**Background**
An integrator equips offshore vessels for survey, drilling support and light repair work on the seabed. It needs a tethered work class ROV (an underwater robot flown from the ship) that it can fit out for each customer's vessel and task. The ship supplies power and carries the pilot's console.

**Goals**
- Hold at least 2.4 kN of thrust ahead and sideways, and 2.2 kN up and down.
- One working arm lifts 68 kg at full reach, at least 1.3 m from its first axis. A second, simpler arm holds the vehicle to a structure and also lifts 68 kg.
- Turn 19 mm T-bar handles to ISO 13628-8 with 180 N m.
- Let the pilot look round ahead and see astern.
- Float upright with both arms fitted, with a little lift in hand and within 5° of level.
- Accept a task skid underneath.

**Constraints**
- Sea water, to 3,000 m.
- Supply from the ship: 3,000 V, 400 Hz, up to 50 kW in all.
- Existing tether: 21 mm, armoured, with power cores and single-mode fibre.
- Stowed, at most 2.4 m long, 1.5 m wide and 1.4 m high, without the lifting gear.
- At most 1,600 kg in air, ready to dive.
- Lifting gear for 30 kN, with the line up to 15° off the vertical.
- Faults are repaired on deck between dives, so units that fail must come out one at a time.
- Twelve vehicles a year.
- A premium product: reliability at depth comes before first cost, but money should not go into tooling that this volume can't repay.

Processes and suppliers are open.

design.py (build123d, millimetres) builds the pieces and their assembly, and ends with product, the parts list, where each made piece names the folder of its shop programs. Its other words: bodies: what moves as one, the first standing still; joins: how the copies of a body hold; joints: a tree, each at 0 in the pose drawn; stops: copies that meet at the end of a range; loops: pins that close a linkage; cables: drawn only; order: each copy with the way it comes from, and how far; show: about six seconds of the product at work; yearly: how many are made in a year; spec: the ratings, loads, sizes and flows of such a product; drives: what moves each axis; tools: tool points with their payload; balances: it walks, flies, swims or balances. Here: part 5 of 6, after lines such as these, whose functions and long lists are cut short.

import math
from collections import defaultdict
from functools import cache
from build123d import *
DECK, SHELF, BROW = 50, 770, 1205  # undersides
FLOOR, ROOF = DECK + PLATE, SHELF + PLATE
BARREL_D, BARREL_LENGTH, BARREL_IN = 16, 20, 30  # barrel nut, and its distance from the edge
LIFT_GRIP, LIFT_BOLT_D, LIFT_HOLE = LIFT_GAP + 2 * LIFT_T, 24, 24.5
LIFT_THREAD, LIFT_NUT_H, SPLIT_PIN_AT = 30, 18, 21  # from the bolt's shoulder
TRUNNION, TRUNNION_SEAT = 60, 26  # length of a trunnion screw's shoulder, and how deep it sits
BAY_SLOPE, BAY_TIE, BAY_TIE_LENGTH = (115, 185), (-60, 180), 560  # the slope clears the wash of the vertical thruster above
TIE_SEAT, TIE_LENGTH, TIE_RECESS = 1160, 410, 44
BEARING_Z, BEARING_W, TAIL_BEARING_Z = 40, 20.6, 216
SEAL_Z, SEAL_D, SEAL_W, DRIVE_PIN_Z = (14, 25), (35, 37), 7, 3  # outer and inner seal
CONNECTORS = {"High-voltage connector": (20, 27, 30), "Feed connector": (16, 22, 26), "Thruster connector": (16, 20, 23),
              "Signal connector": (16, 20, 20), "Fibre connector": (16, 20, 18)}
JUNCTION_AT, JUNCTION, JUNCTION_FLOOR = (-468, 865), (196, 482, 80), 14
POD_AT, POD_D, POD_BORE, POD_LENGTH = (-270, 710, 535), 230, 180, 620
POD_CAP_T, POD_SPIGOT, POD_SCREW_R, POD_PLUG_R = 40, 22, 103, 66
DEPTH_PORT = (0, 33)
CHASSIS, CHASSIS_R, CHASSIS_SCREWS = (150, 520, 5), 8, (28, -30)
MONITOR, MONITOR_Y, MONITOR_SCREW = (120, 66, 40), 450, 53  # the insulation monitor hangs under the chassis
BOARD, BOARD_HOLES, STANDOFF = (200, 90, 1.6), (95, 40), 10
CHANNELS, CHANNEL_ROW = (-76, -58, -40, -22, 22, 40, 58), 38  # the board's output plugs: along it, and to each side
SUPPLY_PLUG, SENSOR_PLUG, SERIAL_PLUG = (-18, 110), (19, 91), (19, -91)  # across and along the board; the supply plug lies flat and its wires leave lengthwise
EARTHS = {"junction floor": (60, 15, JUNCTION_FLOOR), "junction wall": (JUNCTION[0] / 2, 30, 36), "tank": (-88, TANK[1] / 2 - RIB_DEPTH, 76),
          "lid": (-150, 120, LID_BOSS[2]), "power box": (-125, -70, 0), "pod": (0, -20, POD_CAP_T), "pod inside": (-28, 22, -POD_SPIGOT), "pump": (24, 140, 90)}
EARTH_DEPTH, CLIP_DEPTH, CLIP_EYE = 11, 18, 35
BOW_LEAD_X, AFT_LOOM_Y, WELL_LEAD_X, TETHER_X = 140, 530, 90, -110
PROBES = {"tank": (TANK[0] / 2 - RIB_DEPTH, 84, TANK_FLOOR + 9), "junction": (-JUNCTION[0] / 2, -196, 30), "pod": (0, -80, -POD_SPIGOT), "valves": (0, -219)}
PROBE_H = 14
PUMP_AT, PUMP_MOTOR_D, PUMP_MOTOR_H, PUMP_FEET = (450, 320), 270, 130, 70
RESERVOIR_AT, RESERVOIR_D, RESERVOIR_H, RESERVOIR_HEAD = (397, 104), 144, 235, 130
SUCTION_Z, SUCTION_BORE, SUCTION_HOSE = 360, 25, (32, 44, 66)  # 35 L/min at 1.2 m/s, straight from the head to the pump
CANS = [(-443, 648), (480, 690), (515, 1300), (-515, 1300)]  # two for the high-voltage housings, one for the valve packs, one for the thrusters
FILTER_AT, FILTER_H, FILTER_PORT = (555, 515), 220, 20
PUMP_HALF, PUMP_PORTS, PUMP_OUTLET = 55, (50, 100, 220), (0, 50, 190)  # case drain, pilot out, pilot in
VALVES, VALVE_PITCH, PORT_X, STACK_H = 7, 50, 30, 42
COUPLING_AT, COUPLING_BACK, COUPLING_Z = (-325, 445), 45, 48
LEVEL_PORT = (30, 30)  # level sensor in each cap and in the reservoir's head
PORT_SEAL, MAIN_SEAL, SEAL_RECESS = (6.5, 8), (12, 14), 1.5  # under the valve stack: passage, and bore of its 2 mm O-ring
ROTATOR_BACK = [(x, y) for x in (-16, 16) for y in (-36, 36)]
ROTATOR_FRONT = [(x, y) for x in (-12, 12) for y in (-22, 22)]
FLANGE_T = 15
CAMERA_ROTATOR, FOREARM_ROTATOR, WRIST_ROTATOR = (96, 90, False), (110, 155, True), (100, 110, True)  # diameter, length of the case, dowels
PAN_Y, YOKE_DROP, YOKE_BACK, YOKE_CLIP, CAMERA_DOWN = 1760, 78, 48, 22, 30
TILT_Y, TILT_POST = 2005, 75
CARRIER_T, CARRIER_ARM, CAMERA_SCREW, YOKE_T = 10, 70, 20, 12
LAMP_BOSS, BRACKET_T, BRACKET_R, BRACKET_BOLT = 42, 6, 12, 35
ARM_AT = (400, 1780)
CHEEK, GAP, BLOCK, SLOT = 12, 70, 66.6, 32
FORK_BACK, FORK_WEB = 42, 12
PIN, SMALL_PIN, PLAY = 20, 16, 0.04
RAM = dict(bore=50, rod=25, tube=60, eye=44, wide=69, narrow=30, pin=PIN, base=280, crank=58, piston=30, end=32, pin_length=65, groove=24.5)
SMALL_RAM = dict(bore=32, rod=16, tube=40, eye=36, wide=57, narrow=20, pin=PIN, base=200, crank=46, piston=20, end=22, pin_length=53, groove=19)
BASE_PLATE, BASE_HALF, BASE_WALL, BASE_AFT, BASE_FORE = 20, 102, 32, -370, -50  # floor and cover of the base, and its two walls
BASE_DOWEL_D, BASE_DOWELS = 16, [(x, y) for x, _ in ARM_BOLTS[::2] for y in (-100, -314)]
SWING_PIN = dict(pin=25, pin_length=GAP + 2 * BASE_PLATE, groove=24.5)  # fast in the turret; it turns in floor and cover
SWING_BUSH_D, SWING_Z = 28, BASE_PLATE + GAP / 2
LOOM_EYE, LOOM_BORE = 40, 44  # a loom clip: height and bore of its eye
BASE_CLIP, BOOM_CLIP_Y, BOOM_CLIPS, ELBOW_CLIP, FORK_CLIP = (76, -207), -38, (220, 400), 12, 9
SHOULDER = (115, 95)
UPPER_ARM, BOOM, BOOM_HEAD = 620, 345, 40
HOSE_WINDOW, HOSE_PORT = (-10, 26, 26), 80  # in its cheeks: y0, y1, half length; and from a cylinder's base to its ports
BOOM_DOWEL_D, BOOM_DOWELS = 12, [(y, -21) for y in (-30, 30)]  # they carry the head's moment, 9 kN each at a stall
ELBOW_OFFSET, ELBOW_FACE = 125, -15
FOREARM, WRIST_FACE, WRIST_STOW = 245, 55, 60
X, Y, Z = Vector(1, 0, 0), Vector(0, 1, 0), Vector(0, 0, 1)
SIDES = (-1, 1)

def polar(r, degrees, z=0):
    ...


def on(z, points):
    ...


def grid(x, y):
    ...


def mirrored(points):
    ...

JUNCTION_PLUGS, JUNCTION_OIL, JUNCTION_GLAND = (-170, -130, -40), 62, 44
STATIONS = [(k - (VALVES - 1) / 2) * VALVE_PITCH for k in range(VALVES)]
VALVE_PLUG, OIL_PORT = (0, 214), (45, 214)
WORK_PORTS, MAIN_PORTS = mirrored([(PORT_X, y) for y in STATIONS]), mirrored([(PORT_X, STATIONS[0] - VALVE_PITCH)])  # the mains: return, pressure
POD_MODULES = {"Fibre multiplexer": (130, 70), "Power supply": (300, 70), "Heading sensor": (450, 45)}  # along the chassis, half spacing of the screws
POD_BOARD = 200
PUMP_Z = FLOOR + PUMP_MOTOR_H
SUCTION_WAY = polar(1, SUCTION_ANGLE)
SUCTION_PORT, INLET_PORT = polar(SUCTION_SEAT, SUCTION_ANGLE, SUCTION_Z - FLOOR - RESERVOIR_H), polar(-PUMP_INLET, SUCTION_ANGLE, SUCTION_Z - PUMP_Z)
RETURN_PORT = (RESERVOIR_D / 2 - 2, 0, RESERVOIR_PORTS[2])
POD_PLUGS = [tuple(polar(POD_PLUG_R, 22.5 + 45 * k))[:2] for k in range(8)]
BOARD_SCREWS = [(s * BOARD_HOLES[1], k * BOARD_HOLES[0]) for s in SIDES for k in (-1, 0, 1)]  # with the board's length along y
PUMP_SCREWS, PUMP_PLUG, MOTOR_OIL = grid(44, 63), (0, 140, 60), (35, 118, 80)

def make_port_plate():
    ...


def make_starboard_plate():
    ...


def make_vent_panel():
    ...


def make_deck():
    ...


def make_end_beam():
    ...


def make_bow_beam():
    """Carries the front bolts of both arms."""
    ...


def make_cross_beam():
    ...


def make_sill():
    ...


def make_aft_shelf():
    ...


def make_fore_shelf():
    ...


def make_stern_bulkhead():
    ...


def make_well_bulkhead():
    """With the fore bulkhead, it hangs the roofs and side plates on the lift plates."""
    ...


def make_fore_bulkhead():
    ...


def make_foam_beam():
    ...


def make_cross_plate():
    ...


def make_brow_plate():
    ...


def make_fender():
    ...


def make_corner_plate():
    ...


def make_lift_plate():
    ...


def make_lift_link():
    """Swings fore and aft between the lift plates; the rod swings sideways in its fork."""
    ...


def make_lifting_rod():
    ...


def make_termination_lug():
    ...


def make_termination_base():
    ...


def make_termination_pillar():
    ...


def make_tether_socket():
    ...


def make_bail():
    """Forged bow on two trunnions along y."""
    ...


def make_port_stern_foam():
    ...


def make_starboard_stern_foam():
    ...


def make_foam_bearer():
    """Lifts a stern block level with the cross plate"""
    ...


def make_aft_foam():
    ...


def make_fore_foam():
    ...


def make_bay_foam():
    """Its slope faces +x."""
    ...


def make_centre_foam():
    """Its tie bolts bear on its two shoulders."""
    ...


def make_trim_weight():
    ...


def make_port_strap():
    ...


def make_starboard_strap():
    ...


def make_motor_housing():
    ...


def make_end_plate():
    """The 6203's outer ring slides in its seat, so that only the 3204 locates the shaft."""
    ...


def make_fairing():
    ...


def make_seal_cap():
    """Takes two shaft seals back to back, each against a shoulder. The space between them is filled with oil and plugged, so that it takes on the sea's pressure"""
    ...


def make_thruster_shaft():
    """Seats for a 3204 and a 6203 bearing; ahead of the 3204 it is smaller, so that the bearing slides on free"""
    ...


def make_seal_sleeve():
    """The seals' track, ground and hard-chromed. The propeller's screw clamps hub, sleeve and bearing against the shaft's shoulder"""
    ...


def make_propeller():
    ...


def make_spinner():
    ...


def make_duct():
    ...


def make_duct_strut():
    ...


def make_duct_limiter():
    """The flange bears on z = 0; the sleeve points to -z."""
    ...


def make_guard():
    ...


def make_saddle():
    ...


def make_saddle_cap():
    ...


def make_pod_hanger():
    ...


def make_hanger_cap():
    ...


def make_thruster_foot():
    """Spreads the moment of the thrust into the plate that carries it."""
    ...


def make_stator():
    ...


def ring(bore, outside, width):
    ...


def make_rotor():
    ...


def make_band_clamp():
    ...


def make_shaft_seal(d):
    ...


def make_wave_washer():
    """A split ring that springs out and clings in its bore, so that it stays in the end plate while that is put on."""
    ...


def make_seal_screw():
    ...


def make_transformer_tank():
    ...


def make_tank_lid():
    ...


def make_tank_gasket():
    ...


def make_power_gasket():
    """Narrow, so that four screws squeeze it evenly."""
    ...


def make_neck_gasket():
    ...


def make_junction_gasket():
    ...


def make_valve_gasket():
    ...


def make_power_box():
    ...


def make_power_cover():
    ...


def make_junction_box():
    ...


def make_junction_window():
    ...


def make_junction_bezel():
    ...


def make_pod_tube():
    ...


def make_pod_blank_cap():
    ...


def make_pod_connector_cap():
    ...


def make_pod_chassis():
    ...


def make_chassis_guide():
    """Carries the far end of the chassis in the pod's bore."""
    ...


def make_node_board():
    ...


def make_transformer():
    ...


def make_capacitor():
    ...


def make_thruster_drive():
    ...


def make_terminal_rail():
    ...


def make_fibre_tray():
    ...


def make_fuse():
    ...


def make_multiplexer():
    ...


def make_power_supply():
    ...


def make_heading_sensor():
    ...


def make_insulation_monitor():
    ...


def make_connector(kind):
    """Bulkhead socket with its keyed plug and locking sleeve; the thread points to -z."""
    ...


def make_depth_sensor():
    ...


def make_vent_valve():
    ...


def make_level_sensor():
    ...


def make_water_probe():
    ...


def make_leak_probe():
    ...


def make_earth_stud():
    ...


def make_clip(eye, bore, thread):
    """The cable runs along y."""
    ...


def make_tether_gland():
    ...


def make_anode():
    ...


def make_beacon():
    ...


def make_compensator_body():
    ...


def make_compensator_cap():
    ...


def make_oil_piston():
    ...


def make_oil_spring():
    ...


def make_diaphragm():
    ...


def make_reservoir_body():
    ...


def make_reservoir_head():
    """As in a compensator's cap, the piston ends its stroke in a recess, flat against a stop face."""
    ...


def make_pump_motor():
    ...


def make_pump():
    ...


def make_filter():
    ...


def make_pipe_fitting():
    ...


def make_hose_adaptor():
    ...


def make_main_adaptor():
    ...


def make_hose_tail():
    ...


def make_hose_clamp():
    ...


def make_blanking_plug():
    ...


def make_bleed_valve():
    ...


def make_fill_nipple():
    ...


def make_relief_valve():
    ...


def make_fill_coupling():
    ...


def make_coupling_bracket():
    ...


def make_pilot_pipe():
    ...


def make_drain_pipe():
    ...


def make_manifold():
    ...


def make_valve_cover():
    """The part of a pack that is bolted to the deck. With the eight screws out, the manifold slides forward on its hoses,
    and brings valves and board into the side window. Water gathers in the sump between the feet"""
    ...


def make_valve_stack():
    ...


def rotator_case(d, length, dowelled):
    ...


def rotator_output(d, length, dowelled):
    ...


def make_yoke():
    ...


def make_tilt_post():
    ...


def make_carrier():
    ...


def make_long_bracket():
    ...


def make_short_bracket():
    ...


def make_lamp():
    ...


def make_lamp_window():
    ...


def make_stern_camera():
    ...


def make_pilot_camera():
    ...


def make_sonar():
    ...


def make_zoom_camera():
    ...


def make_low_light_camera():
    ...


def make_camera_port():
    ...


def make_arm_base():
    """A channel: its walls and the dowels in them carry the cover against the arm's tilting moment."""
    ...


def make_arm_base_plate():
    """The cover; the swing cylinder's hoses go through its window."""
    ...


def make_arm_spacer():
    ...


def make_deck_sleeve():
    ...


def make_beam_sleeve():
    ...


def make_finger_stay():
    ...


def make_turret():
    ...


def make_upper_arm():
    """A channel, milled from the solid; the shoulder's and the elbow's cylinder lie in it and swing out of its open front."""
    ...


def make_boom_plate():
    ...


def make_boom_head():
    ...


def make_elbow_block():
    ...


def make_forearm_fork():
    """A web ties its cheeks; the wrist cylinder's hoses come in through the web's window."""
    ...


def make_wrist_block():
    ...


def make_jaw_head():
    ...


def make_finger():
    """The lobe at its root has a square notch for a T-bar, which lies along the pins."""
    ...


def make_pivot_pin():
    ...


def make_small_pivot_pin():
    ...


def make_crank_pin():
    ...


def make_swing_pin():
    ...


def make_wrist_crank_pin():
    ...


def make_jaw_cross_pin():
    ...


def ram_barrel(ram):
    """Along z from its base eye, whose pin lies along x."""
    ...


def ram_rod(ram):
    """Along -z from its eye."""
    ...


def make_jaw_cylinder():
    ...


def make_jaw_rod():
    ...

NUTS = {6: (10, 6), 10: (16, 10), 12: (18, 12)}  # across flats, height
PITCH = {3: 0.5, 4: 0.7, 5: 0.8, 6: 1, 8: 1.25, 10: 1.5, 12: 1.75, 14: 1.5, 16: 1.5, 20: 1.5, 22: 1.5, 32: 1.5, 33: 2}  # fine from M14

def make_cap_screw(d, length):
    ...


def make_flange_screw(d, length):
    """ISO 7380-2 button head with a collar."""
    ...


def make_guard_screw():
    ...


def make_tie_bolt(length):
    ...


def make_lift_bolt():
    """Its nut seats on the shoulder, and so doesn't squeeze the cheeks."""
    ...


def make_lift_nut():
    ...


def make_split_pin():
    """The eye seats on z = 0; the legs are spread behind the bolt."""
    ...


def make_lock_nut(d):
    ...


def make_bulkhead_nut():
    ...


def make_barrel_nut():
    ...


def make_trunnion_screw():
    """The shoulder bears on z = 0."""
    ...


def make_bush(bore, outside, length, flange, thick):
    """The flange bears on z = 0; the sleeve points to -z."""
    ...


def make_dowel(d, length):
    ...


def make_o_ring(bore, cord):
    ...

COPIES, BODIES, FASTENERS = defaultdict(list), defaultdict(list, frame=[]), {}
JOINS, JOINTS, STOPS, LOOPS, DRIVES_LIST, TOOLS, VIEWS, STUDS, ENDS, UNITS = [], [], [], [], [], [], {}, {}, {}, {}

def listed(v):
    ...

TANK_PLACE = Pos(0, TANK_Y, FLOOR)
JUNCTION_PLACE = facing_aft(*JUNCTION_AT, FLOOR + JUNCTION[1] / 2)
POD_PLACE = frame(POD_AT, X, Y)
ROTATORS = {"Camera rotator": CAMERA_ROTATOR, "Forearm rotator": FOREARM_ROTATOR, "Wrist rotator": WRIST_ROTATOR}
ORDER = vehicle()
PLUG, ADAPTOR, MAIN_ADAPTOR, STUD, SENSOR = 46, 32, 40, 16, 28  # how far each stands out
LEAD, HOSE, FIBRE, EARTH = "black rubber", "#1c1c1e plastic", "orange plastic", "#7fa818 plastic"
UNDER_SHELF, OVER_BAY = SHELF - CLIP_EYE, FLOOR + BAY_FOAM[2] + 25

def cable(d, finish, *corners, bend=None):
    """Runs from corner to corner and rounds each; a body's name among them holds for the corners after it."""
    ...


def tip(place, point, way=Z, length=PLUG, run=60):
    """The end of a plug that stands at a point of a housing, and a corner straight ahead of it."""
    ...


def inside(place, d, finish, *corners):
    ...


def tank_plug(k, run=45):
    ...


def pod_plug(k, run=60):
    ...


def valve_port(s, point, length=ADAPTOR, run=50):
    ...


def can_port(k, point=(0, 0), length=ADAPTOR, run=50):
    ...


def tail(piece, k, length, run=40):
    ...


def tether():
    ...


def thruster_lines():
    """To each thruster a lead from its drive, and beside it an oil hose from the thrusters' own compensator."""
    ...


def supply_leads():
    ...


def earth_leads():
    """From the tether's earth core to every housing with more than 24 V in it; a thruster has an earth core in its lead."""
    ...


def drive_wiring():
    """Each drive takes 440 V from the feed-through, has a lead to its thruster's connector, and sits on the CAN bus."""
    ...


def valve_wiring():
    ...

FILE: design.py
def pod_wiring():
    """The modules stand on the chassis and the board hangs under it."""
    root, face = POD_LENGTH - POD_SPIGOT, -CHASSIS[2] - STANDOFF - BOARD[2]
    mux, supply, sensor = [root - y for y, _ in POD_MODULES.values()]
    port = lambda x, y: [(x, y, POD_LENGTH + POD_CAP_T - 12), (x, y, root - 22)]
    socket = lambda k: port(*POD_PLUGS[k])
    on_board = lambda x, y: [(-x, -46, root - POD_BOARD - y), (-x, face - 10, root - POD_BOARD - y)]
    round_edge = lambda s, z: [(s * 84, 16, z + 20), (s * 84, -20, z), (s * 58, -46, z - 15)]
    x, z = -SUPPLY_PLUG[0], root - POD_BOARD - SUPPLY_PLUG[1]
    supply_plug = [(x, -62, z - 30), (x, face - 5, z - 30), (x, face - 5, z)]
    for k in (4, 7):
        inside(POD_PLACE, 4, LEAD, *socket(k), (x, -62, root - 100), *supply_plug)
    inside(POD_PLACE, 4, LEAD, *socket(0), *round_edge(1, root - 70), *supply_plug)
    inside(POD_PLACE, 4, "red plastic", *socket(5), (-80, -20, root - 60), (-82, 30, mux), (-76, 30, supply), (-55, 30, supply))
    inside(POD_PLACE, 3, FIBRE, *socket(6), (80, -20, root - 60), (82, 22, mux + 20), (70, 22, mux), (50, 22, mux))
    inside(POD_PLACE, 4, "red plastic", (-55, 30, supply + 60), (-80, 30, supply + 60), *round_edge(-1, supply + 20)[1:], *supply_plug)
    inside(POD_PLACE, 4, "red plastic", (0, 30, supply + 80), (0, 30, mux - 80))
    inside(POD_PLACE, 4, "red plastic", (0, 30, supply - 80), (0, 30, sensor + 55))
    inside(POD_PLACE, 3, "blue plastic", (-50, 22, mux + 50), (-80, 22, mux + 50), *round_edge(-1, mux + 40)[1:], *on_board(*SERIAL_PLUG))
    inside(POD_PLACE, 3, "blue plastic", (35, 25, sensor), (72, 25, sensor), (72, 25, mux - 50), (50, 25, mux - 50))
    inside(POD_PLACE, 3, "blue plastic", *port(*DEPTH_PORT), (0, 33, mux + 80))
    inside(POD_PLACE, 3, "red plastic", *port(*DEPTH_PORT), (12, 72, mux + 85), (12, 78, supply + 10), (12, 62, supply + 10))
    inside(POD_PLACE, 3, LEAD, *socket(3), *round_edge(-1, root - 70), *on_board(*SENSOR_PLUG))
    x, y, _ = PROBES["pod"]
    inside(POD_PLACE, 2, LEAD, (x, y, root - PROBE_H), (x, y, root - 50), *on_board(*SENSOR_PLUG))
    # The insulation monitor: the 440 V lines, the housing's earth, 24 V and its serial port
    flank, under, monitor = MONITOR[0] / 2, -CHASSIS[2] - MONITOR[2] / 2, root - MONITOR_Y
    into = lambda s, z: [(s * 82, 20, z + 45), (s * 82, under, z), (s * flank, under, z)]
    x, y, _ = EARTHS["pod inside"]
    inside(POD_PLACE, 4, "red plastic", (-55, 30, supply - 10), (-78, 30, supply - 10), *into(-1, monitor + 20))
    inside(POD_PLACE, 3, EARTH, (x, y, root - STUD), (x, y, root - 35), (-66, 12, root - 45), (-66, 12, monitor + 80), *into(-1, monitor - 20))
    inside(POD_PLACE, 3, "red plastic", (55, 30, supply - 50), (78, 30, supply - 50), *into(1, monitor + 20))
    inside(POD_PLACE, 3, "blue plastic", (50, 12, mux - 65), (66, 12, mux - 65), (66, 12, monitor + 80), *into(1, monitor - 20))
    for k, x in ((1, 25), (2, 0), (3, -25)):
        inside(POD_PLACE, 4, LEAD, *socket(k), (x, 66, mux + 70), (x, 66, mux), (x, 45, mux))
        inside(POD_PLACE, 4, "red plastic", *socket(k), (x, 78, mux + 60), (x, 78, supply + 30), (x, 62, supply + 30))
    for n, channel in enumerate(CHANNELS):  # dimming of the lamps, and run signals of the camera rotators
        for row, k in ((-1, 1), (1, 2 + n % 2)):
            inside(POD_PLACE, 2, LEAD, *socket(k), *round_edge(-row, root - 70), *on_board(row * CHANNEL_ROW, channel))


def sensor_leads():
    aft = (*pod_plug(3), (490, AFT_LOOM_Y, UNDER_SHELF))
    for s, k in zip(SIDES, (0, 1)):
        cable(6, LEAD, *aft, (s * 594, AFT_LOOM_Y - 30 * (s > 0), UNDER_SHELF), (s * 594, 400, 745), (s * 594, 170, 745), *tail("Lamp", k, 42)[::-1])
    cable(6, LEAD, *aft, (-200, AFT_LOOM_Y, UNDER_SHELF), (-200, 300, 750), *tail("Stern camera", 0, 70)[::-1])
    level = [can_port(k, LEVEL_PORT, SENSOR, 70)[::-1] for k in range(len(CANS))]
    cable(4, LEAD, *aft, (-450, AFT_LOOM_Y, UNDER_SHELF), *level[0])
    cable(4, LEAD, *pod_plug(3, 90), *level[1])
    cable(4, LEAD, *pod_plug(3, 130), (575, 1120, 560), *level[2])
    cable(4, LEAD, *aft, (-594, AFT_LOOM_Y, UNDER_SHELF), (-594, 1120, 600), *level[3])
    cable(4, LEAD, *aft, (600, AFT_LOOM_Y - 30, UNDER_SHELF), (600, 400, 755), (600, 118, 755), (600, 118, 500),
          *tip(Pos(*RESERVOIR_AT, FLOOR + RESERVOIR_H), (*LEVEL_PORT, RESERVOIR_HEAD), length=SENSOR, run=32)[::-1])
    tank, box = tip(TANK_PLACE, PROBES["tank"], X, PROBE_H, 30), tip(JUNCTION_PLACE, PROBES["junction"], -X, PROBE_H, 20)
    cable(4, LEAD, *pod_plug(3, 75), (440, 600, 380), tank[1] + Z * 130, *tank[::-1])
    cable(4, LEAD, *aft, (-594, AFT_LOOM_Y, UNDER_SHELF), box[1] + Z * 540, *box[::-1])
    fore = (*pod_plug(1), (480, 800, OVER_BAY), (170, 1000, OVER_BAY), (170, 1400, OVER_BAY))
    for s, k in zip(SIDES, (0, 1)):
        cable(6, LEAD, *fore, (s * 200, 1560, 755), (s * 440, 1620, 755), *tail("Lamp", k + 2, 42, 26)[::-1])
        cable(8, LEAD, *fore, (s * 105, 1392, 560), *tail(("Zoom camera", "Low-light camera")[k], 0, 130, 38)[::-1])
    trunk = (*pod_plug(2, 90), (500, 780, OVER_BAY - 10), (110, 1000, OVER_BAY - 10), (110, 1560, OVER_BAY - 10))
    cable(6, LEAD, *trunk, (0, 1650, 725), (0, PAN_Y - 46, 725))
    # A hanging loop to the clip on the yoke takes up the pan, and a second loop behind each head the tilt
    clip = YOKE_BACK + YOKE_T + CLIP_EYE
    for k, (d, way_on) in enumerate(((6, [(clip, 1660, 540), (0, 1640, 587), (0, PAN_Y - 46, 587)]),
                                     (6, [(clip, 1660, 500), (0, 1600, 490), "camera tilt head", (-60, 1640, 560), *tail("Lamp", 4, 42, 45)[::-1]]),
                                     (8, [(clip, 1660, 485), (0, 1560, 470), "camera tilt head", (-80, 1520, 600), *tail("Pilot camera", 0, 130, 45)[::-1]]))):
        lane, z = Vector(7.5 * (k - 1), 0, 0), SHELF - CAMERA_ROTATOR[1] - FLANGE_T - YOKE_CLIP
        loop = [Vector(c) + lane for c in ((150, 1620, 660), (165, 1700, 430), (165, 1860, 470), (clip, 1850, z), (clip, 1690, z))]
        cable(d, LEAD, *trunk, *loop[:2], "camera yoke", *loop[2:], *way_on)
    z = BROW - TILT_POST - YOKE_CLIP
    brow = (*trunk, (110, 1700, 745), (110, 1890, 745), (125, 2060, 930), (clip, 2075, z), (clip, 1920, z))
    cable(6, LEAD, *brow, (0, 1890, 1052), (0, TILT_Y - 46, 1052))
    cable(6, LEAD, *brow, (40, 1870, 980), "brow tilt head", (-70, 1880, 1040), *tail("Lamp", 5, 42, 40)[::-1])
    cable(8, LEAD, *brow, (40, 1865, 960), "brow tilt head", (-70, 1870, 1010), *tail("Sonar", 0, 70, 40)[::-1])


def oil_lines():
    vents = [tip(JUNCTION_PLACE, (s * JUNCTION_OIL, JUNCTION[1] / 2, 34), Y, ADAPTOR, 60) for s in SIDES]
    cable(10, "stainless steel", *vents[0], (-530, 690, 649), (-500, 650, 480), *can_port(0)[::-1], bend=45)
    cable(10, "stainless steel", *vents[1], (-406, 690, 649), (-335, 647, 400), *tank_plug(3, 70)[::-1], bend=45)
    cable(10, HOSE, *can_port(1), (330, 775, 330), (250, 775, 130), (-315, 775, 130), *tank_plug(2, 64)[::-1])
    cable(8, HOSE, *can_port(1), (470, 600, 330), (475, 500, 250), (565, 438, 250), *tip(Pos(*PUMP_AT, FLOOR), MOTOR_OIL, X, ADAPTOR, 48)[::-1])
    cable(10, HOSE, (COUPLING_AT[0], COUPLING_AT[1] + COUPLING_BACK + 14, FLOOR + COUPLING_Z), (COUPLING_AT[0], 570, FLOOR + COUPLING_Z), *tank_plug(0, 70)[::-1])
    cable(8, HOSE, *can_port(2), (540, 1200, 520), *valve_port(1, OIL_PORT)[::-1])
    cable(8, HOSE, *can_port(2), (280, 1290, OVER_BAY), (-280, 1290, OVER_BAY), (-425, 1200, 540), *valve_port(-1, OIL_PORT)[::-1])
    outlet, inlet = [tip(Pos(*FILTER_AT, FLOOR), (0, s * FILTER_PORT, FILTER_H), Z, MAIN_ADAPTOR, run) for s, run in zip(SIDES, (130, 80))]
    cable(20, HOSE, *tip(Pos(*PUMP_AT, PUMP_Z), PUMP_OUTLET, Y, MAIN_ADAPTOR, 70), *inlet[::-1], bend=65)
    main = lambda s, k, run: valve_port(s, MAIN_PORTS[k], MAIN_ADAPTOR, run)[::-1]
    pressure = (*outlet, (355, 600, 400), (355, 858, 120))  # pressure and return each have a tee to the port pack
    cable(20, HOSE, *pressure, (355, 1170, 90), *main(1, 1, 128), bend=65)
    cable(20, HOSE, *pressure, (-385, 856, 120), (-360, 980, 220), (-355, 1200, 220), *main(-1, 1, 158), bend=65)
    back = (*tip(Pos(*RESERVOIR_AT, FLOOR + RESERVOIR_H), RETURN_PORT, X, MAIN_ADAPTOR, 90), (597, 620, 343))
    cable(20, HOSE, *back, (597, 1130, 150), *main(1, 0, 90), bend=65)
    cable(20, HOSE, *back, (597, 835, 90), (-350, 835, 90), (-350, 1170, 90), *main(-1, 0, 128), bend=65)

def strand(corners, offset):
    """The corners of one line of a loom, which starts at offset from the loom's middle and keeps its place in it."""
    points = [Vector(c) for c in corners if not isinstance(c, str)]
    ways = [(b - a).normalized() for a, b in zip(points, points[1:])]
    moved = []
    for point, before, after in zip(points, [ways[0], *ways], [*ways, ways[-1]]):
        offset -= before * offset.dot(before + after) / before.dot(before + after)
        moved.append(point + offset)
    return [c if isinstance(c, str) else moved.pop(0) for c in corners]


def arm_lines(name, s):
    """Two hoses and an encoder lead for each function. They run as one loom through the clips, with a free loop at shoulder, elbow, forearm and wrist."""
    long, foot = name == "arm", Vector(s * ARM_AT[0], ARM_AT[1], FLOOR)
    here = lambda *corners: [c if isinstance(c, str) else foot + Vector(s * c[0], *c[1:]) for c in corners]
    x, y, z, elbow = -GAP / 2 - CHEEK - LOOM_EYE, SHOULDER[0] + BOOM_CLIP_Y, SHOULDER[1], SHOULDER[1] + UPPER_ARM
    fore, clip = SHOULDER[0] + ELBOW_OFFSET, GAP + 2 * BASE_PLATE + LOOM_EYE
    fork = elbow + ELBOW_FACE - FOREARM_ROTATOR[1] - FLANGE_T
    deck = here((-15, -590, 240), (-15, -420, 190))
    shoulder = deck + here((-BASE_CLIP[0], -320, clip), (-BASE_CLIP[0], -120, clip), (-170, -20, 90), (-280, 50, 35), name + " turret", (-230, 150, 35),
                           name + " boom", (x, 140, 60), (x, y, z + 110), (x, y, z + BOOM_CLIPS[0] + 45))
    over = shoulder + here((x, y, elbow - 120), (x - 15, y + 5, elbow + 100), "arm elbow block", (-BLOCK / 2 - LOOM_EYE, fore, elbow + 130), (-BLOCK / 2 - LOOM_EYE, fore, elbow - 50))
    roll = over + here((-125, fore + 70, elbow - 130), (0, fore + 150, elbow - 110), "arm forearm", (125, fore + 70, fork + 110), (FORK_BACK + LOOM_EYE, fore, fork + 60), (FORK_BACK + LOOM_EYE, fore, fork - 70))
    wrist = roll + here((70, fore + 100, fork - 170), (10, fore + 130, fork - FOREARM), "arm wrist block")
    # Each function: the loom as far as it goes along, the way on from there, the unit that it ends on, and the radius, side and place of its ports
    functions = [(deck, here((0, -290, 210)), name + " swing barrel", RAM["tube"] / 2, Z, 100),
                 (shoulder, here((-135, 95, z + 330), (-165, 120, z + 250)), "arm shoulder barrel", RAM["tube"] / 2, -X, HOSE_PORT) if long else
                 (shoulder, here((-70, -10, z + 310), (0, -20, z + 270)), "grabber shoulder barrel", RAM["tube"] / 2, -Y, 65)]
    if long:
        functions += [(shoulder, here((x, y, z + BOOM_CLIPS[1] + 45), (-135, 95, z + 520), (-165, 120, z + 465)), "arm elbow barrel", RAM["tube"] / 2, -X, HOSE_PORT),
                      (over[:-2], here((-120, fore + 80, elbow + 20)), "arm forearm roll", FOREARM_ROTATOR[0] / 2 - 2, Y, 40),
                      (roll, here((120, fore, fork - 140)), "arm wrist barrel", SMALL_RAM["tube"] / 2, X, 110),
                      *[(wrist, [], "arm wrist roll", WRIST_ROTATOR[0] / 2 - 2, Y, along) for along in (40, 70)]]
    else:
        functions += [(shoulder, here((-100, -10, z + 330)), "grabber wrist roll", WRIST_ROTATOR[0] / 2 - 2, -Y, along) for along in (40, 70)]
    slots = sorted((Vector(i + j / 2, 0, j * math.sqrt(3) / 2) * 8.2 for i in range(-3, 4) for j in range(-3, 4)), key=lambda v: round(v.length, 3))
    for row, (loom, way_on, unit, r, way, along) in enumerate(functions):
        body, place = UNITS[unit]
        axis = (place * Pos(Z)).position - place.position
        out = (way - axis * way.dot(axis)).normalized()
        starts = [valve_port(s, (t * PORT_X, STATIONS[row])) for t in SIDES] + [valve_port(s, VALVE_PLUG, PLUG)]
        for column, start in enumerate(starts):
            port = place.position + axis * (along + 9 * (column - 1)) + out * r
            line = strand([*loom, *way_on], slots[3 * (len(functions) - 1 - row) + column])
            cable(5 if column == 2 else 8, HOSE, *start, *line, body, port + out * 65, port)
    for angle, d in ((-14, 5), (14, 5), (180, 4)):  # from the wrist's rotary union to the jaw cylinder and its encoder
        corners = [VIEWS[name + " hand"].point(polar(r, angle, z)) for r, z in ((42, -8), (64, -8), (64, 30), (42, 30))]
        cable(d, HOSE, name + " hand", *corners)


tether()
thruster_lines()
supply_leads()
earth_leads()
drive_wiring()
valve_wiring()
pod_wiring()
sensor_leads()
oil_lines()
arm_lines("arm", 1)
arm_lines("grabber", -1)


# ---------------------------------------------------------------- materials, finishes and bought parts

ALLOY, SHEET_ALLOY, STAINLESS, ACETAL = "aluminium 6061-T6", "aluminium 5052-H32", "stainless steel 316", "acetal (POM)"
PIN_STEEL, PIN_HRC = "stainless steel 420", 38
PALE, YELLOW, GREY, DARK, BRIGHT, BLACK = "#b4b6ac plastic", "#f7b500 paint", "#868b96 paint", "#3c3d40 paint", "aluminium", "black plastic"
MADE = {
    ("PP", PALE): ["Port plate", "Starboard plate", "Vent panel", "Deck", "Sill", "Aft shelf", "Fore shelf", "Stern bulkhead", "Cross plate", "Foam bearer"],
    (ALLOY, "#b4b6ac paint"): ["Well bulkhead", "Fore bulkhead", "Brow plate"],
    ("foam", YELLOW): ["Port stern foam", "Starboard stern foam", "Aft foam", "Fore foam"],  # syntactic foam for 3000 m, 425 kg/m3; plain foam would crush at depth
    ("foam", DARK): ["Bay foam", "Centre foam"],  # the same syntactic foam
    ("rubber EPDM", "black rubber"): ["Fender"],
    ("rubber NBR", "black rubber"): ["Tank gasket", "Neck gasket", "Power gasket", "Junction gasket", "Valve gasket"],
    (ALLOY, BRIGHT): ["End beam", "Bow beam", "Cross beam", "Foam beam", "Deck sleeve", "Lift plate", "End plate", "Power cover", "Reservoir head", "Duct strut", "Yoke", "Tilt post", "Jaw head"],
    (ALLOY, GREY): ["Motor housing", "Seal cap", "Saddle", "Saddle cap", "Thruster foot", "Transformer tank", "Tank lid", "Junction bezel", "Pod tube", "Pod blank cap", "Pod connector cap",
                    "Pod hanger", "Hanger cap", "Corner plate"],
    (ALLOY, DARK): ["Power box", "Junction box", "Manifold", "Valve cover", "Carrier", "Arm spacer", "Turret", "Upper arm", "Boom plate",
                    "Boom head", "Elbow block", "Forearm fork", "Wrist block", "Arm base", "Arm base plate"],
    (SHEET_ALLOY, BRIGHT): ["Pod chassis"],
    (STAINLESS, "stainless steel"): ["Port strap", "Starboard strap", "Thruster shaft", "Propeller", "Long bracket", "Short bracket", "Coupling bracket", "Pilot pipe",
                                     "Drain pipe", "Finger", "Finger stay", "Lift link", "Lifting rod", "Beam sleeve", "Duct limiter", "Oil spring", "Wrist crank pin"],
    # The pins that a stalled cylinder bends are hardened, then ground; their keeper and set screws bond them to the aluminium links, which guard them in the sea.
    (PIN_STEEL, "stainless steel"): ["Pivot pin", "Small pivot pin", "Crank pin", "Swing pin", "Jaw cross pin"],
    (STAINLESS, "chrome"): ["Seal sleeve"],
    (STAINLESS, "#35302a paint"): ["Termination base", "Termination lug", "Termination pillar", "Tether socket"],
    (ALLOY, "black paint"): ["Spinner"],
    (ALLOY, "#44474e paint"): ["Compensator cap"],
    (ACETAL, BLACK): ["Fairing", "Reservoir body", "Oil piston", "Chassis guide"],
    (ACETAL, "#44474e plastic"): ["Compensator body"],
    ("PP", "#0a62c4 plastic"): ["Duct"],
    ("PA12", "#dcb450 plastic"): ["Guard"],
    ("acrylic", "clear"): ["Junction window"],
    ("FR4", "green"): ["Node board"],
}


def thread(d, start, end, male=False):
    return {"male": male, "d": d, "pitch": PITCH[d], "from": listed(start), "to": listed(end)}


def tapped(d, points, way, depth):
    return [thread(d, p, Vector(p) + way * depth) for p in points]


def stud(d, length):
    return [thread(d, (0, 0, 0), (0, 0, -length), True)]


def bought(name, material, finish, grams=None, threads=None, **more):
    return {"bought": name, "material": material, "finish": finish, **({"grams": grams} if grams else {}), **({"threads": threads} if threads else {}), **more}


def rotator_parts(kind, name, finish, grams):
    length = ROTATORS[kind][1]
    return {kind + " case": bought(name, ALLOY, finish, grams, tapped(8, on(0, ROTATOR_BACK), Z, 18)),
            kind + " output": bought(name, STAINLESS, "stainless steel", grams // 3, tapped(8, on(length + FLANGE_T, ROTATOR_FRONT), -Z, FLANGE_T - 0.5))}


def cylinder_parts(kind, name, finish, grams):
    return {kind + " barrel": bought(name, ALLOY, finish, grams), kind + " rod": bought(name, STAINLESS, "chrome", grams // 2)}


def boss_threads(points):
    return tapped(8, [(LAMP_BOSS, 0, z) for z in points], -X, 16)


STEEL = (STAINLESS, "stainless steel")
STANDARDS = {"Cap screw": "ISO4762", "Set screw": "ISO4026"}
MOTOR = "frameless brushless motor 112 x 120, oil-cooled, 600 V 9 A, 24 N m, 1500 rpm, 3.8 kW, Hall sensors"
LED_LAMP = "dimmable subsea LED lamp 24 V 50 W, 3000 m"
BOUGHT = {
    "Thruster stator": bought(MOTOR, "laminated silicon steel", "copper", 4900),
    "Thruster rotor": bought(MOTOR, "steel ring with neodymium magnets", "nickel", 3300),
    **{f"Thrust bearing {r} ring": bought("double-row angular contact ball bearing 3204, 20 x 47 x 20.6", "bearing steel 100Cr6", "steel", g) for r, g in (("outer", 115), ("inner", 45))},
    **{f"Tail bearing {r} ring": {"bought": "BEARING 6203"} for r in ("outer", "inner")},
    **{piece: bought(f"rotary shaft seal 25 x {d} x 7, type A, fkm, stainless spring", "rubber FKM", "black rubber", 10) for piece, d in zip(("Shaft seal", "Inner shaft seal"), SEAL_D)},
    "Seal screw": bought("sealing screw M5 x 6, button head with O-ring, A4", *STEEL, threads=stud(5, 6)),
    "Wave washer": bought("bearing preload wave washer, gap type, clings in a 40 bore, 33 x 0.35, free height 3, 100 N at 2", "spring steel", "steel", flexible=True),
    "Seal cap O-ring": {"bought": "ORING 43.5x2"},
    "End plate O-ring": {"bought": "ORING 107x3"},
    "Pod O-ring": {"bought": "ORING 175x4"},
    "Shaft O-ring": {"bought": "ORING 17.5x1.5"},
    "Port O-ring": {"bought": f"ORING {PORT_SEAL[1]}x2"},
    "Main O-ring": {"bought": f"ORING {MAIN_SEAL[1]}x2"},
    "Band clamp": bought("V-band clamp 131 with T-bolt, stainless", *STEEL, 110, flexible=True),
    "Drive pin": {"bought": "ISO2338 6x36", "material": STAINLESS},
    "Boom dowel": {"bought": "ISO2338 12x24", "material": STAINLESS},
    "Base dowel": {"bought": "ISO2338 16x40", "material": STAINLESS},
    "Lift bolt": bought(f"shackle bolt 24 x {LIFT_GRIP}, M20 x 1.5, cross-drilled, A4-80", *STEEL, threads=[thread(20, (0, 0, -LIFT_GRIP), (0, 0, -LIFT_GRIP - LIFT_THREAD), True)]),
    "Lift nut": {"bought": "ISO4032 M20x1.5", "material": STAINLESS, "finish": "stainless steel"},
    "Split pin": bought("opened split pin ISO1234 5 x 32, in 20 mm pin, A4", *STEEL, 6, set=True),
    "Trunnion screw": bought(f"socket shoulder screw 20 x {TRUNNION}, M16 x 1.5, hardened", "stainless steel 17-4 PH", "stainless steel", 330, stud(16, 20)),
    "Bush 25": bought("flanged plain bush 25 x 28 x 21.5, flange 35, for 150 MPa", "PEEK", "dark grey plastic", 5),
    "Bush 20": bought("flanged plain bush 20 x 23 x 16.5, flange 30, for 150 MPa", "PEEK", "dark grey plastic", 3),
    "Barrel nut": bought("cross dowel barrel nut M10, 16 x 20, slotted, A4", *STEEL, threads=tapped(10, [(-BARREL_D / 2, 0, 0)], X, BARREL_D)),
    **{f"Lock nut M{d}": bought(f"flanged nylon-insert lock nut DIN 6926 M{d}, A4", *STEEL, threads=tapped(d, [(0, 0, 0)], Z, h + 1)) for d, (_, h) in NUTS.items()},
    "Bulkhead nut": {"bought": "ISO4035 M16x1.5", "material": STAINLESS, "finish": "stainless steel"},
    **{piece: bought(f"hexagon tie bolt M12 x {length} with captive large washer, A4", *STEEL, threads=[thread(12, (0, 0, 40 - length), (0, 0, -length), True)])
       for piece, length in (("Tie bolt", TIE_LENGTH), ("Long tie bolt", BAY_TIE_LENGTH))},
    "Trim weight": bought("lead trim weight 96 x 160 x 30, two holes, coated", "lead", DARK),
    "Guard screw": {"bought": "TAPPING 4.2x25", "material": STAINLESS, "finish": "stainless steel"},
    "Board spacer": bought("nylon spacer sleeve 3.2 x 6 x 10", "PA6", "white plastic"),
    **{piece: bought(f"pressure-blocking subsea bulkhead connector M{CONNECTORS[piece][0]} x 1.5, shell {CONNECTORS[piece][2]}, with keyed plug and O-ring, {duty}, 3000 m",
                     *STEEL, grams, stud(CONNECTORS[piece][0], 12)) for piece, duty, grams in (
        ("High-voltage connector", "4 ways, 3.6 kV 25 A", 170), ("Feed connector", "4 ways, 600 V 25 A", 110), ("Thruster connector", "9 ways, 600 V 25 A", 90),
        ("Signal connector", "21 ways, 60 V, 15 A on the supply pair", 75), ("Fibre connector", "2 single-mode optical contacts", 70))},
    "Vent valve": bought("housing relief valve and vacuum test port M16 x 1.5 with O-ring; lifts outward at 0.7 bar, holds 300 bar from outside", *STEEL, 80, stud(16, 12)),
    "Level sensor": bought("ultrasonic piston position sensor M14 x 1.5 with bonded seal, 200 mm in oil, 3.3 V 5 mA, 0.3 to 3 V out, 3000 m", *STEEL, 60, stud(14, 12)),
    "Water probe": bought("bulkhead water-in-oil probe M14 x 1.5 with bonded seal, 3.3 V 1 mA, output low when wet, 3000 m", *STEEL, 40, stud(14, 12)),
    "Leak probe": bought("two-electrode leak probe, stud M6, pressure-tolerant", "PEEK", "dark grey plastic", 4, stud(6, 8)),
    "Insulation monitor": bought("line insulation monitor for unearthed AC and DC systems to 690 V, 400 Hz, 1 kilohm to 10 megohm, RS-232, 24 V 3 W", ALLOY, BLACK, 350,
                                 tapped(5, on(0, mirrored([(MONITOR_SCREW, 0)])), Z, 10)),
    "Depth sensor": bought("bulkhead pressure sensor M16 x 1.5 with O-ring, 300 bar, RS-232, 24 V 0.5 W", *STEEL, 120, stud(16, 12)),
    "Earth stud": bought("earth stud M6 with ring terminal, toothed washer and lock nut", *STEEL, threads=stud(6, 8)),
    "Cable clip": bought("screw-in cable clip 26, stud M6", "PA6-GF30", BLACK, threads=stud(6, 14)),
    "Loom clip": bought(f"screw-in cable clip {LOOM_BORE}, stud M6", "PA6-GF30", BLACK, threads=stud(6, 10)),
    "Blanking plug": bought("blanking plug M14 x 1.5 with bonded seal, 250 bar", *STEEL, threads=stud(14, 12)),
    "Bleed valve": bought("bleed screw M14 x 1.5 with bonded seal; lifts by itself at 1 bar", *STEEL, threads=stud(14, 12)),
    "Fill nipple": bought("self-sealing fill nipple M14 x 1.5 with bonded seal", *STEEL, threads=stud(14, 12)),
    "Tether gland": bought("subsea cable gland M32 x 1.5 for 21 mm tether", *STEEL, 260, stud(32, 16)),
    "Hose adaptor": bought("hose adaptor M14 x 1.5 with bonded seal and swaged hose end, 250 bar", *STEEL, threads=stud(14, 12)),
    "Main adaptor": bought("hose adaptor M22 x 1.5, bore 13, with bonded seal and swaged hose end, 250 bar", *STEEL, threads=stud(22, 12)),
    "Hose tail": bought("hose tail M33 x 2 for 32 mm hose, bore 25, with O-ring", *STEEL, threads=stud(33, 12)),
    "Suction hose": bought("wire-reinforced oil suction hose SAE 100R4, 32 x 44, cut to length", "rubber NBR", "black rubber"),
    "Hose clamp": bought("worm-drive hose clip 32 to 50, 12 wide, A4", *STEEL, 25),
    "Pipe fitting": bought("cutting-ring fitting M16 x 1.5 for 10 mm tube, 315 bar", *STEEL, threads=stud(16, 12)),
    "Relief valve": bought("reservoir relief valve M16 x 1.5, 1 bar", *STEEL, 280, stud(16, 12)),
    "Fill coupling": bought("bulkhead quick coupling M16 x 1.5, oil fill", *STEEL, 450, stud(16, 14)),
    "Diaphragm": bought("rolling diaphragm 128 x 116, fabric-reinforced", "rubber NBR", "black rubber"),
    "Anode": bought("zinc anode 62 x 34 x 22", "zinc", "zinc"),
    "Bail": bought("forged lifting bail for 20 mm trunnions, 5 t", "alloy steel 42CrMo4", "#4a4032 paint"),
    "Beacon": bought("emergency acoustic beacon, self-contained, 3000 m", ACETAL, "#8c1a14 plastic", 1400, tapped(10, [(0, 0, 0)], Z, 28)),
    "Transformer": bought("three-phase oil-immersed transformer 35 kW, 3000 V 400 Hz to 440 V", "laminated silicon steel", "copper", 58000),
    "Capacitor": bought("power-factor capacitor 3 x 10 uF, 660 V, pressure-tolerant", ALLOY, BRIGHT, 1800),
    "Thruster drive": bought("brushless motor drive with rectifier and input fuse, 440 V 15 A, CAN, pressure-tolerant", ALLOY, BLACK, 650),
    "Terminal rail": bought("terminal rail, 16 ways, 3.6 kV 25 A", "PA6-GF30 V0", "#b89a1c plastic", 500),
    "Fibre tray": bought("optical fibre splice tray", "PC", "#c8ac20 plastic", 120),
    **{piece: bought(f"three-pole fuse holder with fuses, {rating}", "PA6-GF30 V0", "#8a7618 plastic", 320)
       for piece, rating in (("High-voltage fuse", "3.6 kV 10 A"), ("Pump fuse", "3.6 kV 6 A, motor-rated"), ("Feed fuse", "500 V 6 A"))},
    **{piece: bought(name, ALLOY, finish, grams, tapped(5, [(0, s * POD_MODULES[piece][1], 0) for s in SIDES], Z, 10)) for piece, name, finish, grams in (
        ("Fibre multiplexer", "single-mode fibre multiplexer, 4 video, 2 RS-485, 4 RS-232, 24 V 15 W", BLACK, 600),
        ("Power supply", "enclosed power supply 440 V 400 Hz to 24 V 40 A, 960 W, with input fuse, fused outputs and fan", BRIGHT, 1600),
        ("Heading sensor", "heading and attitude sensor, RS-232, 24 V 5 W", "red paint", 450))},
    "Pump motor": bought("oil-filled pump motor 15 kW, 3000 V 400 Hz 4 A, finned", ALLOY, GREY, 26000,
                         tapped(10, on(0, grid(PUMP_FEET, PUMP_FEET)), Z, 28) + tapped(8, on(PUMP_MOTOR_H, PUMP_SCREWS), -Z, 20) + tapped(20, [PUMP_PLUG], -Y, 16)
                         + tapped(14, [MOTOR_OIL], -X, 16) + tapped(6, [EARTHS["pump"]], -Y, EARTH_DEPTH)),
    "Pump": bought("pressure-compensated axial piston pump, 35 L/min at 210 bar", "cast iron", "#7d8076 paint", 15000,
                   tapped(16, [(PUMP_HALF, 0, PUMP_PORTS[0])], -X, 16) + tapped(16, [(-PUMP_HALF, 0, z) for z in PUMP_PORTS[1:]], X, 16)
                   + tapped(22, [PUMP_OUTLET], -Y, 16) + tapped(33, [INLET_PORT], SUCTION_WAY, 18)),
    "Pressure filter": bought("hydraulic pressure filter 10 micron, 45 L/min, 250 bar", *STEEL, 3800,
                              [t for s in SIDES for t in (thread(22, (0, s * FILTER_PORT, FILTER_H), (0, s * FILTER_PORT, FILTER_H - 16)),
                                                          thread(10, (0, s * FILTER_PORT, 0), (0, s * FILTER_PORT, 28)))]),
    "Valve stack": bought("stack of 7 proportional valves NG3 with pilot-operated check and relief valves, 24 V 0.6 A, 210 bar", ALLOY, BRIGHT, 6500,
                          tapped(3, on(STACK_H, BOARD_SCREWS), -Z, 8)),
    "Lamp": bought(LED_LAMP, ALLOY, "black paint", 480, boss_threads([0])),
    "Lamp window": bought(LED_LAMP, "glass", "#e4ebf2 plastic", 40),
    "Stern camera": bought("miniature subsea camera 24 V 3 W, 3000 m", *STEEL, 500, boss_threads([0])),
    "Pilot camera": bought("subsea colour camera 24 V 8 W, 3000 m", *STEEL, 2800, boss_threads([s * CAMERA_SCREW for s in SIDES])),
    "Sonar": bought("imaging sonar 24 V 30 W, 3000 m", ALLOY, "black paint", 3500, boss_threads([s * CAMERA_SCREW for s in SIDES])),
    **{piece + part: bought(f"subsea {piece.lower()} 24 V 15 W, 3000 m", *look) for piece in ("Zoom camera", "Low-light camera")
       for part, look in (("", (*STEEL, 7500)), (" port", ("glass", "#30404c plastic", 110)))},
    **rotator_parts("Camera rotator", "oil-filled rotary actuator 24 V 2 A, 40 N m, self-locking worm gear, with its own drive, resolver and end stops", "black paint", 1800),
    **rotator_parts("Forearm rotator", "hydraulic vane actuator 270 degrees between end stops, 340 N m at 210 bar, with angle encoder", "#55565a paint", 4200),
    **rotator_parts("Wrist rotator", "hydraulic gerotor motor 205 N m at 210 bar, with rotary union and encoder", "#6a6866 paint", 2700),
    **cylinder_parts("Cylinder", "subsea hydraulic cylinder 50/25 x 101, bushed eye ends for 20 mm pins, 210 bar, with position encoder", DARK, 1700),
    **cylinder_parts("Small cylinder", "subsea hydraulic cylinder 32/16 x 80, bushed eye ends for 20 mm pins, 210 bar, with position encoder", DARK, 520),
    **cylinder_parts("Jaw cylinder", "compact hydraulic cylinder 32/16 x 22, 210 bar, with position encoder", "#6a6866 paint", 700),
    # Every screw in a tapped hole gets thread lock; only those that turn or work loose by their job are so named
    **{piece: {"bought": f"{STANDARDS[kind]} M{d}x{length}", "material": STAINLESS, "finish": "stainless steel"} if kind in STANDARDS else
       bought(f"flanged button head screw ISO 7380-2 M{d} x {length}, A4", *STEEL, threads=stud(d, length)) for piece, (kind, d, length) in FASTENERS.items()},
}
PIECES = {name: {"folder": name.lower().replace(" ", "_"), "material": material, "finish": finish} for (material, finish), names in MADE.items() for name in names}

PROPELLERS = [d["joint"] for d in DRIVES_LIST if d["joint"].endswith("propeller")]


def spun(turns):
    return {joint: 360 * turns for joint in PROPELLERS}


SHOW = [
    {"move": {**spun(2), "camera pan": 35, "camera tilt": -20, "brow tilt": 20, "arm shoulder": -45, "arm elbow": 45, "grabber shoulder": -45}, "seconds": 1.5},
    {"move": {**spun(4), "camera pan": -30, "arm shoulder": -60, "arm elbow": 110, "arm swing": 12, "arm forearm roll": -90, "arm wrist pitch": 70, "arm grip": 15,
              "grabber shoulder": -85, "grabber swing": -20, "grabber grip": 15}, "seconds": 1.5},
    {"move": {**spun(6), "camera pan": 0, "camera tilt": 5, "arm wrist roll": 90, "arm grip": -7, "grabber wrist roll": 90, "grabber grip": -7}, "seconds": 1.5},
    {"move": {**spun(8), "brow tilt": -10, "arm shoulder": -40, "arm elbow": 75, "arm swing": -25, "arm wrist roll": -60, "grabber shoulder": -60, "grabber swing": 10}, "seconds": 1.5},
]


def placed(piece, shape):
    return [shape.moved(place) for place in COPIES[piece]]


if __name__ == "__main__":
    assembly = Compound(children=[
        *placed("Port plate", make_port_plate()),  # Port plate
        *placed("Starboard plate", make_starboard_plate()),  # Starboard plate
        *placed("Vent panel", make_vent_panel()),  # Vent panel
        *placed("Deck", make_deck()),  # Deck
        *placed("Sill", make_sill()),  # Sill
        *placed("Aft shelf", make_aft_shelf()),  # Aft shelf
        *placed("Fore shelf", make_fore_shelf()),  # Fore shelf
        *placed("Stern bulkhead", make_stern_bulkhead()),  # Stern bulkhead
        *placed("Cross plate", make_cross_plate()),  # Cross plate
        *placed("Foam bearer", make_foam_bearer()),  # Foam bearer
        *placed("Well bulkhead", make_well_bulkhead()),  # Well bulkhead
        *placed("Fore bulkhead", make_fore_bulkhead()),  # Fore bulkhead
        *placed("Brow plate", make_brow_plate()),  # Brow plate
        *placed("Port stern foam", make_port_stern_foam()),  # Port stern foam
        *placed("Starboard stern foam", make_starboard_stern_foam()),  # Starboard stern foam
        *placed("Aft foam", make_aft_foam()),  # Aft foam
        *placed("Fore foam", make_fore_foam()),  # Fore foam
        *placed("Bay foam", make_bay_foam()),  # Bay foam
        *placed("Centre foam", make_centre_foam()),  # Centre foam
        *placed("Fender", make_fender()),  # Fender
        *placed("Tank gasket", make_tank_gasket()),  # Tank gasket
        *placed("Neck gasket", make_neck_gasket()),  # Neck gasket
        *placed("Power gasket", make_power_gasket()),  # Power gasket
        *placed("Junction gasket", make_junction_gasket()),  # Junction gasket
        *placed("Valve gasket", make_valve_gasket()),  # Valve gasket
        *placed("End beam", make_end_beam()),  # End beam
        *placed("Bow beam", make_bow_beam()),  # Bow beam
        *placed("Cross beam", make_cross_beam()),  # Cross beam
        *placed("Foam beam", make_foam_beam()),  # Foam beam
        *placed("Deck sleeve", make_deck_sleeve()),  # Deck sleeve
        *placed("Lift plate", make_lift_plate()),  # Lift plate
        *placed("End plate", make_end_plate()),  # End plate
        *placed("Power cover", make_power_cover()),  # Power cover
        *placed("Reservoir head", make_reservoir_head()),  # Reservoir head
        *placed("Duct strut", make_duct_strut()),  # Duct strut
        *placed("Yoke", make_yoke()),  # Yoke
        *placed("Tilt post", make_tilt_post()),  # Tilt post
        *placed("Jaw head", make_jaw_head()),  # Jaw head
        *placed("Motor housing", make_motor_housing()),  # Motor housing
        *placed("Seal cap", make_seal_cap()),  # Seal cap
        *placed("Saddle", make_saddle()),  # Saddle
        *placed("Saddle cap", make_saddle_cap()),  # Saddle cap
        *placed("Thruster foot", make_thruster_foot()),  # Thruster foot
        *placed("Transformer tank", make_transformer_tank()),  # Transformer tank
        *placed("Tank lid", make_tank_lid()),  # Tank lid
        *placed("Junction bezel", make_junction_bezel()),  # Junction bezel
        *placed("Pod tube", make_pod_tube()),  # Pod tube
        *placed("Pod blank cap", make_pod_blank_cap()),  # Pod blank cap
        *placed("Pod connector cap", make_pod_connector_cap()),  # Pod connector cap
        *placed("Pod hanger", make_pod_hanger()),  # Pod hanger
        *placed("Hanger cap", make_hanger_cap()),  # Hanger cap
        *placed("Corner plate", make_corner_plate()),  # Corner plate
        *placed("Power box", make_power_box()),  # Power box
        *placed("Junction box", make_junction_box()),  # Junction box
        *placed("Manifold", make_manifold()),  # Manifold
        *placed("Valve cover", make_valve_cover()),  # Valve cover
        *placed("Carrier", make_carrier()),  # Carrier
        *placed("Arm spacer", make_arm_spacer()),  # Arm spacer
        *placed("Turret", make_turret()),  # Turret
        *placed("Upper arm", make_upper_arm()),  # Upper arm
        *placed("Boom plate", make_boom_plate()),  # Boom plate
        *placed("Boom head", make_boom_head()),  # Boom head
        *placed("Elbow block", make_elbow_block()),  # Elbow block
        *placed("Forearm fork", make_forearm_fork()),  # Forearm fork
        *placed("Wrist block", make_wrist_block()),  # Wrist block
        *placed("Arm base", make_arm_base()),  # Arm base
        *placed("Pod chassis", make_pod_chassis()),  # Pod chassis
        *placed("Port strap", make_port_strap()),  # Port strap
        *placed("Starboard strap", make_starboard_strap()),  # Starboard strap
        *placed("Thruster shaft", make_thruster_shaft()),  # Thruster shaft
        *placed("Propeller", make_propeller()),  # Propeller
        *placed("Long bracket", make_long_bracket()),  # Long bracket
        *placed("Short bracket", make_short_bracket()),  # Short bracket
        *placed("Coupling bracket", make_coupling_bracket()),  # Coupling bracket
        *placed("Pilot pipe", make_pilot_pipe()),  # Pilot pipe
        *placed("Drain pipe", make_drain_pipe()),  # Drain pipe
        *placed("Finger", make_finger()),  # Finger
        *placed("Finger stay", make_finger_stay()),  # Finger stay
        *placed("Arm base plate", make_arm_base_plate()),  # Arm base plate
        *placed("Lifting rod", make_lifting_rod()),  # Lifting rod
        *placed("Lift link", make_lift_link()),  # Lift link
        *placed("Beam sleeve", make_beam_sleeve()),  # Beam sleeve
        *placed("Duct limiter", make_duct_limiter()),  # Duct limiter
        *placed("Seal sleeve", make_seal_sleeve()),  # Seal sleeve
        *placed("Pivot pin", make_pivot_pin()),  # Pivot pin
        *placed("Small pivot pin", make_small_pivot_pin()),  # Small pivot pin
        *placed("Crank pin", make_crank_pin()),  # Crank pin
        *placed("Wrist crank pin", make_wrist_crank_pin()),  # Wrist crank pin
        *placed("Swing pin", make_swing_pin()),  # Swing pin
        *placed("Termination base", make_termination_base()),  # Termination base
        *placed("Termination lug", make_termination_lug()),  # Termination lug
        *placed("Termination pillar", make_termination_pillar()),  # Termination pillar
        *placed("Tether socket", make_tether_socket()),  # Tether socket
        *placed("Oil spring", make_oil_spring()),  # Oil spring
        *placed("Spinner", make_spinner()),  # Spinner
        *placed("Compensator cap", make_compensator_cap()),  # Compensator cap
        *placed("Fairing", make_fairing()),  # Fairing
        *placed("Reservoir body", make_reservoir_body()),  # Reservoir body
        *placed("Oil piston", make_oil_piston()),  # Oil piston
        *placed("Chassis guide", make_chassis_guide()),  # Chassis guide
        *placed("Compensator body", make_compensator_body()),  # Compensator body
        *placed("Duct", make_duct()),  # Duct
        *placed("Guard", make_guard()),  # Guard
        *placed("Junction window", make_junction_window()),  # Junction window
        *placed("Node board", make_node_board()),  # Node board
        *placed("Thruster stator", make_stator()),  # Thruster stator
        *placed("Thruster rotor", make_rotor()),  # Thruster rotor
        *placed("Thrust bearing outer ring", ring(28.7, 47, BEARING_W)),  # Thrust bearing outer ring
        *placed("Thrust bearing inner ring", ring(20, 28.6, BEARING_W)),  # Thrust bearing inner ring
        *placed("Tail bearing outer ring", ring(24.5, 40, 12)),  # Tail bearing outer ring
        *placed("Tail bearing inner ring", ring(17, 24.4, 12)),  # Tail bearing inner ring
        *placed("Shaft seal", make_shaft_seal(SEAL_D[0])),  # Shaft seal
        *placed("Inner shaft seal", make_shaft_seal(SEAL_D[1])),  # Inner shaft seal
        *placed("Seal screw", make_seal_screw()),  # Seal screw
        *placed("Wave washer", make_wave_washer()),  # Wave washer
        *placed("Seal cap O-ring", make_o_ring(43.5, 2)),  # Seal cap O-ring
        *placed("End plate O-ring", make_o_ring(107, 3)),  # End plate O-ring
        *placed("Pod O-ring", make_o_ring(175, 4)),  # Pod O-ring
        *placed("Shaft O-ring", make_o_ring(17.5, 1.5)),  # Shaft O-ring
        *placed("Port O-ring", make_o_ring(PORT_SEAL[1], 2)),  # Port O-ring
        *placed("Main O-ring", make_o_ring(MAIN_SEAL[1], 2)),  # Main O-ring
        *placed("Band clamp", make_band_clamp()),  # Band clamp
        *placed("Drive pin", make_dowel(6, 36)),  # Drive pin
        *placed("Jaw cross pin", make_jaw_cross_pin()),  # Jaw cross pin
        *placed("Base dowel", make_dowel(BASE_DOWEL_D, 2 * BASE_PLATE)),  # Base dowel
        *placed("Boom dowel", make_dowel(BOOM_DOWEL_D, 2 * CHEEK)),  # Boom dowel
        *placed("Lift bolt", make_lift_bolt()),  # Lift bolt
        *placed("Lift nut", make_lift_nut()),  # Lift nut
        *placed("Split pin", make_split_pin()),  # Split pin
        *placed("Trunnion screw", make_trunnion_screw()),  # Trunnion screw
        *placed("Bush 25", make_bush(SWING_PIN["pin"], SWING_BUSH_D, 21.5, 35, 1.5)),  # Bush 25
        *placed("Bush 20", make_bush(PIN, PIN + 3, 16.5, 30, 1.5)),  # Bush 20
        *placed("Barrel nut", make_barrel_nut()),  # Barrel nut
        *placed("Lock nut M6", make_lock_nut(6)),  # Lock nut M6
        *placed("Lock nut M10", make_lock_nut(10)),  # Lock nut M10
        *placed("Lock nut M12", make_lock_nut(12)),  # Lock nut M12
        *placed("Bulkhead nut", make_bulkhead_nut()),  # Bulkhead nut
        *placed("Tie bolt", make_tie_bolt(TIE_LENGTH)),  # Tie bolt
        *placed("Long tie bolt", make_tie_bolt(BAY_TIE_LENGTH)),  # Long tie bolt
        *placed("Trim weight", make_trim_weight()),  # Trim weight
        *placed("Guard screw", make_guard_screw()),  # Guard screw
        *placed("Board spacer", ring(3.2, 6, STANDOFF)),  # Board spacer
        *placed("High-voltage connector", make_connector("High-voltage connector")),  # High-voltage connector
        *placed("Feed connector", make_connector("Feed connector")),  # Feed connector
        *placed("Thruster connector", make_connector("Thruster connector")),  # Thruster connector
        *placed("Signal connector", make_connector("Signal connector")),  # Signal connector
        *placed("Fibre connector", make_connector("Fibre connector")),  # Fibre connector
        *placed("Vent valve", make_vent_valve()),  # Vent valve
        *placed("Level sensor", make_level_sensor()),  # Level sensor
        *placed("Water probe", make_water_probe()),  # Water probe
        *placed("Leak probe", make_leak_probe()),  # Leak probe
        *placed("Depth sensor", make_depth_sensor()),  # Depth sensor

        *placed("Earth stud", make_earth_stud()),  # Earth stud
        *placed("Cable clip", make_clip(CLIP_EYE, 26, 14)),  # Cable clip
        *placed("Loom clip", make_clip(LOOM_EYE, LOOM_BORE, 10)),  # Loom clip
        *placed("Blanking plug", make_blanking_plug()),  # Blanking plug
        *placed("Bleed valve", make_bleed_valve()),  # Bleed valve
        *placed("Fill nipple", make_fill_nipple()),  # Fill nipple
        *placed("Tether gland", make_tether_gland()),  # Tether gland
        *placed("Hose adaptor", make_hose_adaptor()),  # Hose adaptor
        *placed("Main adaptor", make_main_adaptor()),  # Main adaptor
        *placed("Hose tail", make_hose_tail()),  # Hose tail
        *placed("Suction hose", ring(*SUCTION_HOSE)),  # Suction hose
        *placed("Hose clamp", make_hose_clamp()),  # Hose clamp
        *placed("Pipe fitting", make_pipe_fitting()),  # Pipe fitting
        *placed("Relief valve", make_relief_valve()),  # Relief valve
        *placed("Fill coupling", make_fill_coupling()),  # Fill coupling
        *placed("Diaphragm", make_diaphragm()),  # Diaphragm
        *placed("Anode", make_anode()),  # Anode
        *placed("Bail", make_bail()),  # Bail
        *placed("Beacon", make_beacon()),  # Beacon
        *placed("Transformer", make_transformer()),  # Transformer
        *placed("Capacitor", make_capacitor()),  # Capacitor
        *placed("Thruster drive", make_thruster_drive()),  # Thruster drive
        *placed("Terminal rail", make_terminal_rail()),  # Terminal rail
        *placed("Fibre tray", make_fibre_tray()),  # Fibre tray
        *placed("High-voltage fuse", make_fuse()),  # High-voltage fuse
        *placed("Pump fuse", make_fuse()),  # Pump fuse
        *placed("Feed fuse", make_fuse()),  # Feed fuse
        *placed("Fibre multiplexer", make_multiplexer()),  # Fibre multiplexer
        *placed("Power supply", make_power_supply()),  # Power supply
        *placed("Heading sensor", make_heading_sensor()),  # Heading sensor
        *placed("Insulation monitor", make_insulation_monitor()),  # Insulation monitor
        *placed("Pump motor", make_pump_motor()),  # Pump motor
        *placed("Pump", make_pump()),  # Pump
        *placed("Pressure filter", make_filter()),  # Pressure filter
        *placed("Valve stack", make_valve_stack()),  # Valve stack
        *placed("Lamp", make_lamp()),  # Lamp
        *placed("Lamp window", make_lamp_window()),  # Lamp window
        *placed("Stern camera", make_stern_camera()),  # Stern camera
        *placed("Pilot camera", make_pilot_camera()),  # Pilot camera
        *placed("Sonar", make_sonar()),  # Sonar
        *placed("Zoom camera", make_zoom_camera()),  # Zoom camera
        *placed("Zoom camera port", make_camera_port()),  # Zoom camera port
        *placed("Low-light camera", make_low_light_camera()),  # Low-light camera
        *placed("Low-light camera port", make_camera_port()),  # Low-light camera port
        *placed("Camera rotator case", rotator_case(*CAMERA_ROTATOR)),  # Camera rotator case
        *placed("Camera rotator output", rotator_output(*CAMERA_ROTATOR)),  # Camera rotator output
        *placed("Forearm rotator case", rotator_case(*FOREARM_ROTATOR)),  # Forearm rotator case
        *placed("Forearm rotator output", rotator_output(*FOREARM_ROTATOR)),  # Forearm rotator output
        *placed("Wrist rotator case", rotator_case(*WRIST_ROTATOR)),  # Wrist rotator case
        *placed("Wrist rotator output", rotator_output(*WRIST_ROTATOR)),  # Wrist rotator output
        *placed("Cylinder barrel", ram_barrel(RAM)),  # Cylinder barrel
        *placed("Cylinder rod", ram_rod(RAM)),  # Cylinder rod
        *placed("Small cylinder barrel", ram_barrel(SMALL_RAM)),  # Small cylinder barrel
        *placed("Small cylinder rod", ram_rod(SMALL_RAM)),  # Small cylinder rod
        *placed("Jaw cylinder barrel", make_jaw_cylinder()),  # Jaw cylinder barrel
        *placed("Jaw cylinder rod", make_jaw_rod()),  # Jaw cylinder rod
        *placed("Deck screw, thread lock", make_flange_screw(12, 40)),  # Deck screw, thread lock
        *placed("Flange screw M10x40", make_flange_screw(10, 40)),  # Flange screw M10x40
        *placed("Flange screw M10x35", make_flange_screw(10, 35)),  # Flange screw M10x35
        *placed("Cap screw M12x80", make_cap_screw(12, 80)),  # Cap screw M12x80
        *placed("Cap screw M10x45", make_cap_screw(10, 45)),  # Cap screw M10x45
        *placed("Cap screw M8x25", make_cap_screw(8, 25)),  # Cap screw M8x25
        *placed("Cap screw M5x12", make_cap_screw(5, 12)),  # Cap screw M5x12
        *placed("Cap screw M8x30", make_cap_screw(8, 30)),  # Cap screw M8x30
        *placed("Cap screw M6x20", make_cap_screw(6, 20)),  # Cap screw M6x20
        *placed("Cap screw M6x35", make_cap_screw(6, 35)),  # Cap screw M6x35
        *placed("Cap screw M3x16", make_cap_screw(3, 16)),  # Cap screw M3x16
        *placed("Cap screw M6x60", make_cap_screw(6, 60)),  # Cap screw M6x60
        *placed("Cap screw M6x30", make_cap_screw(6, 30)),  # Cap screw M6x30
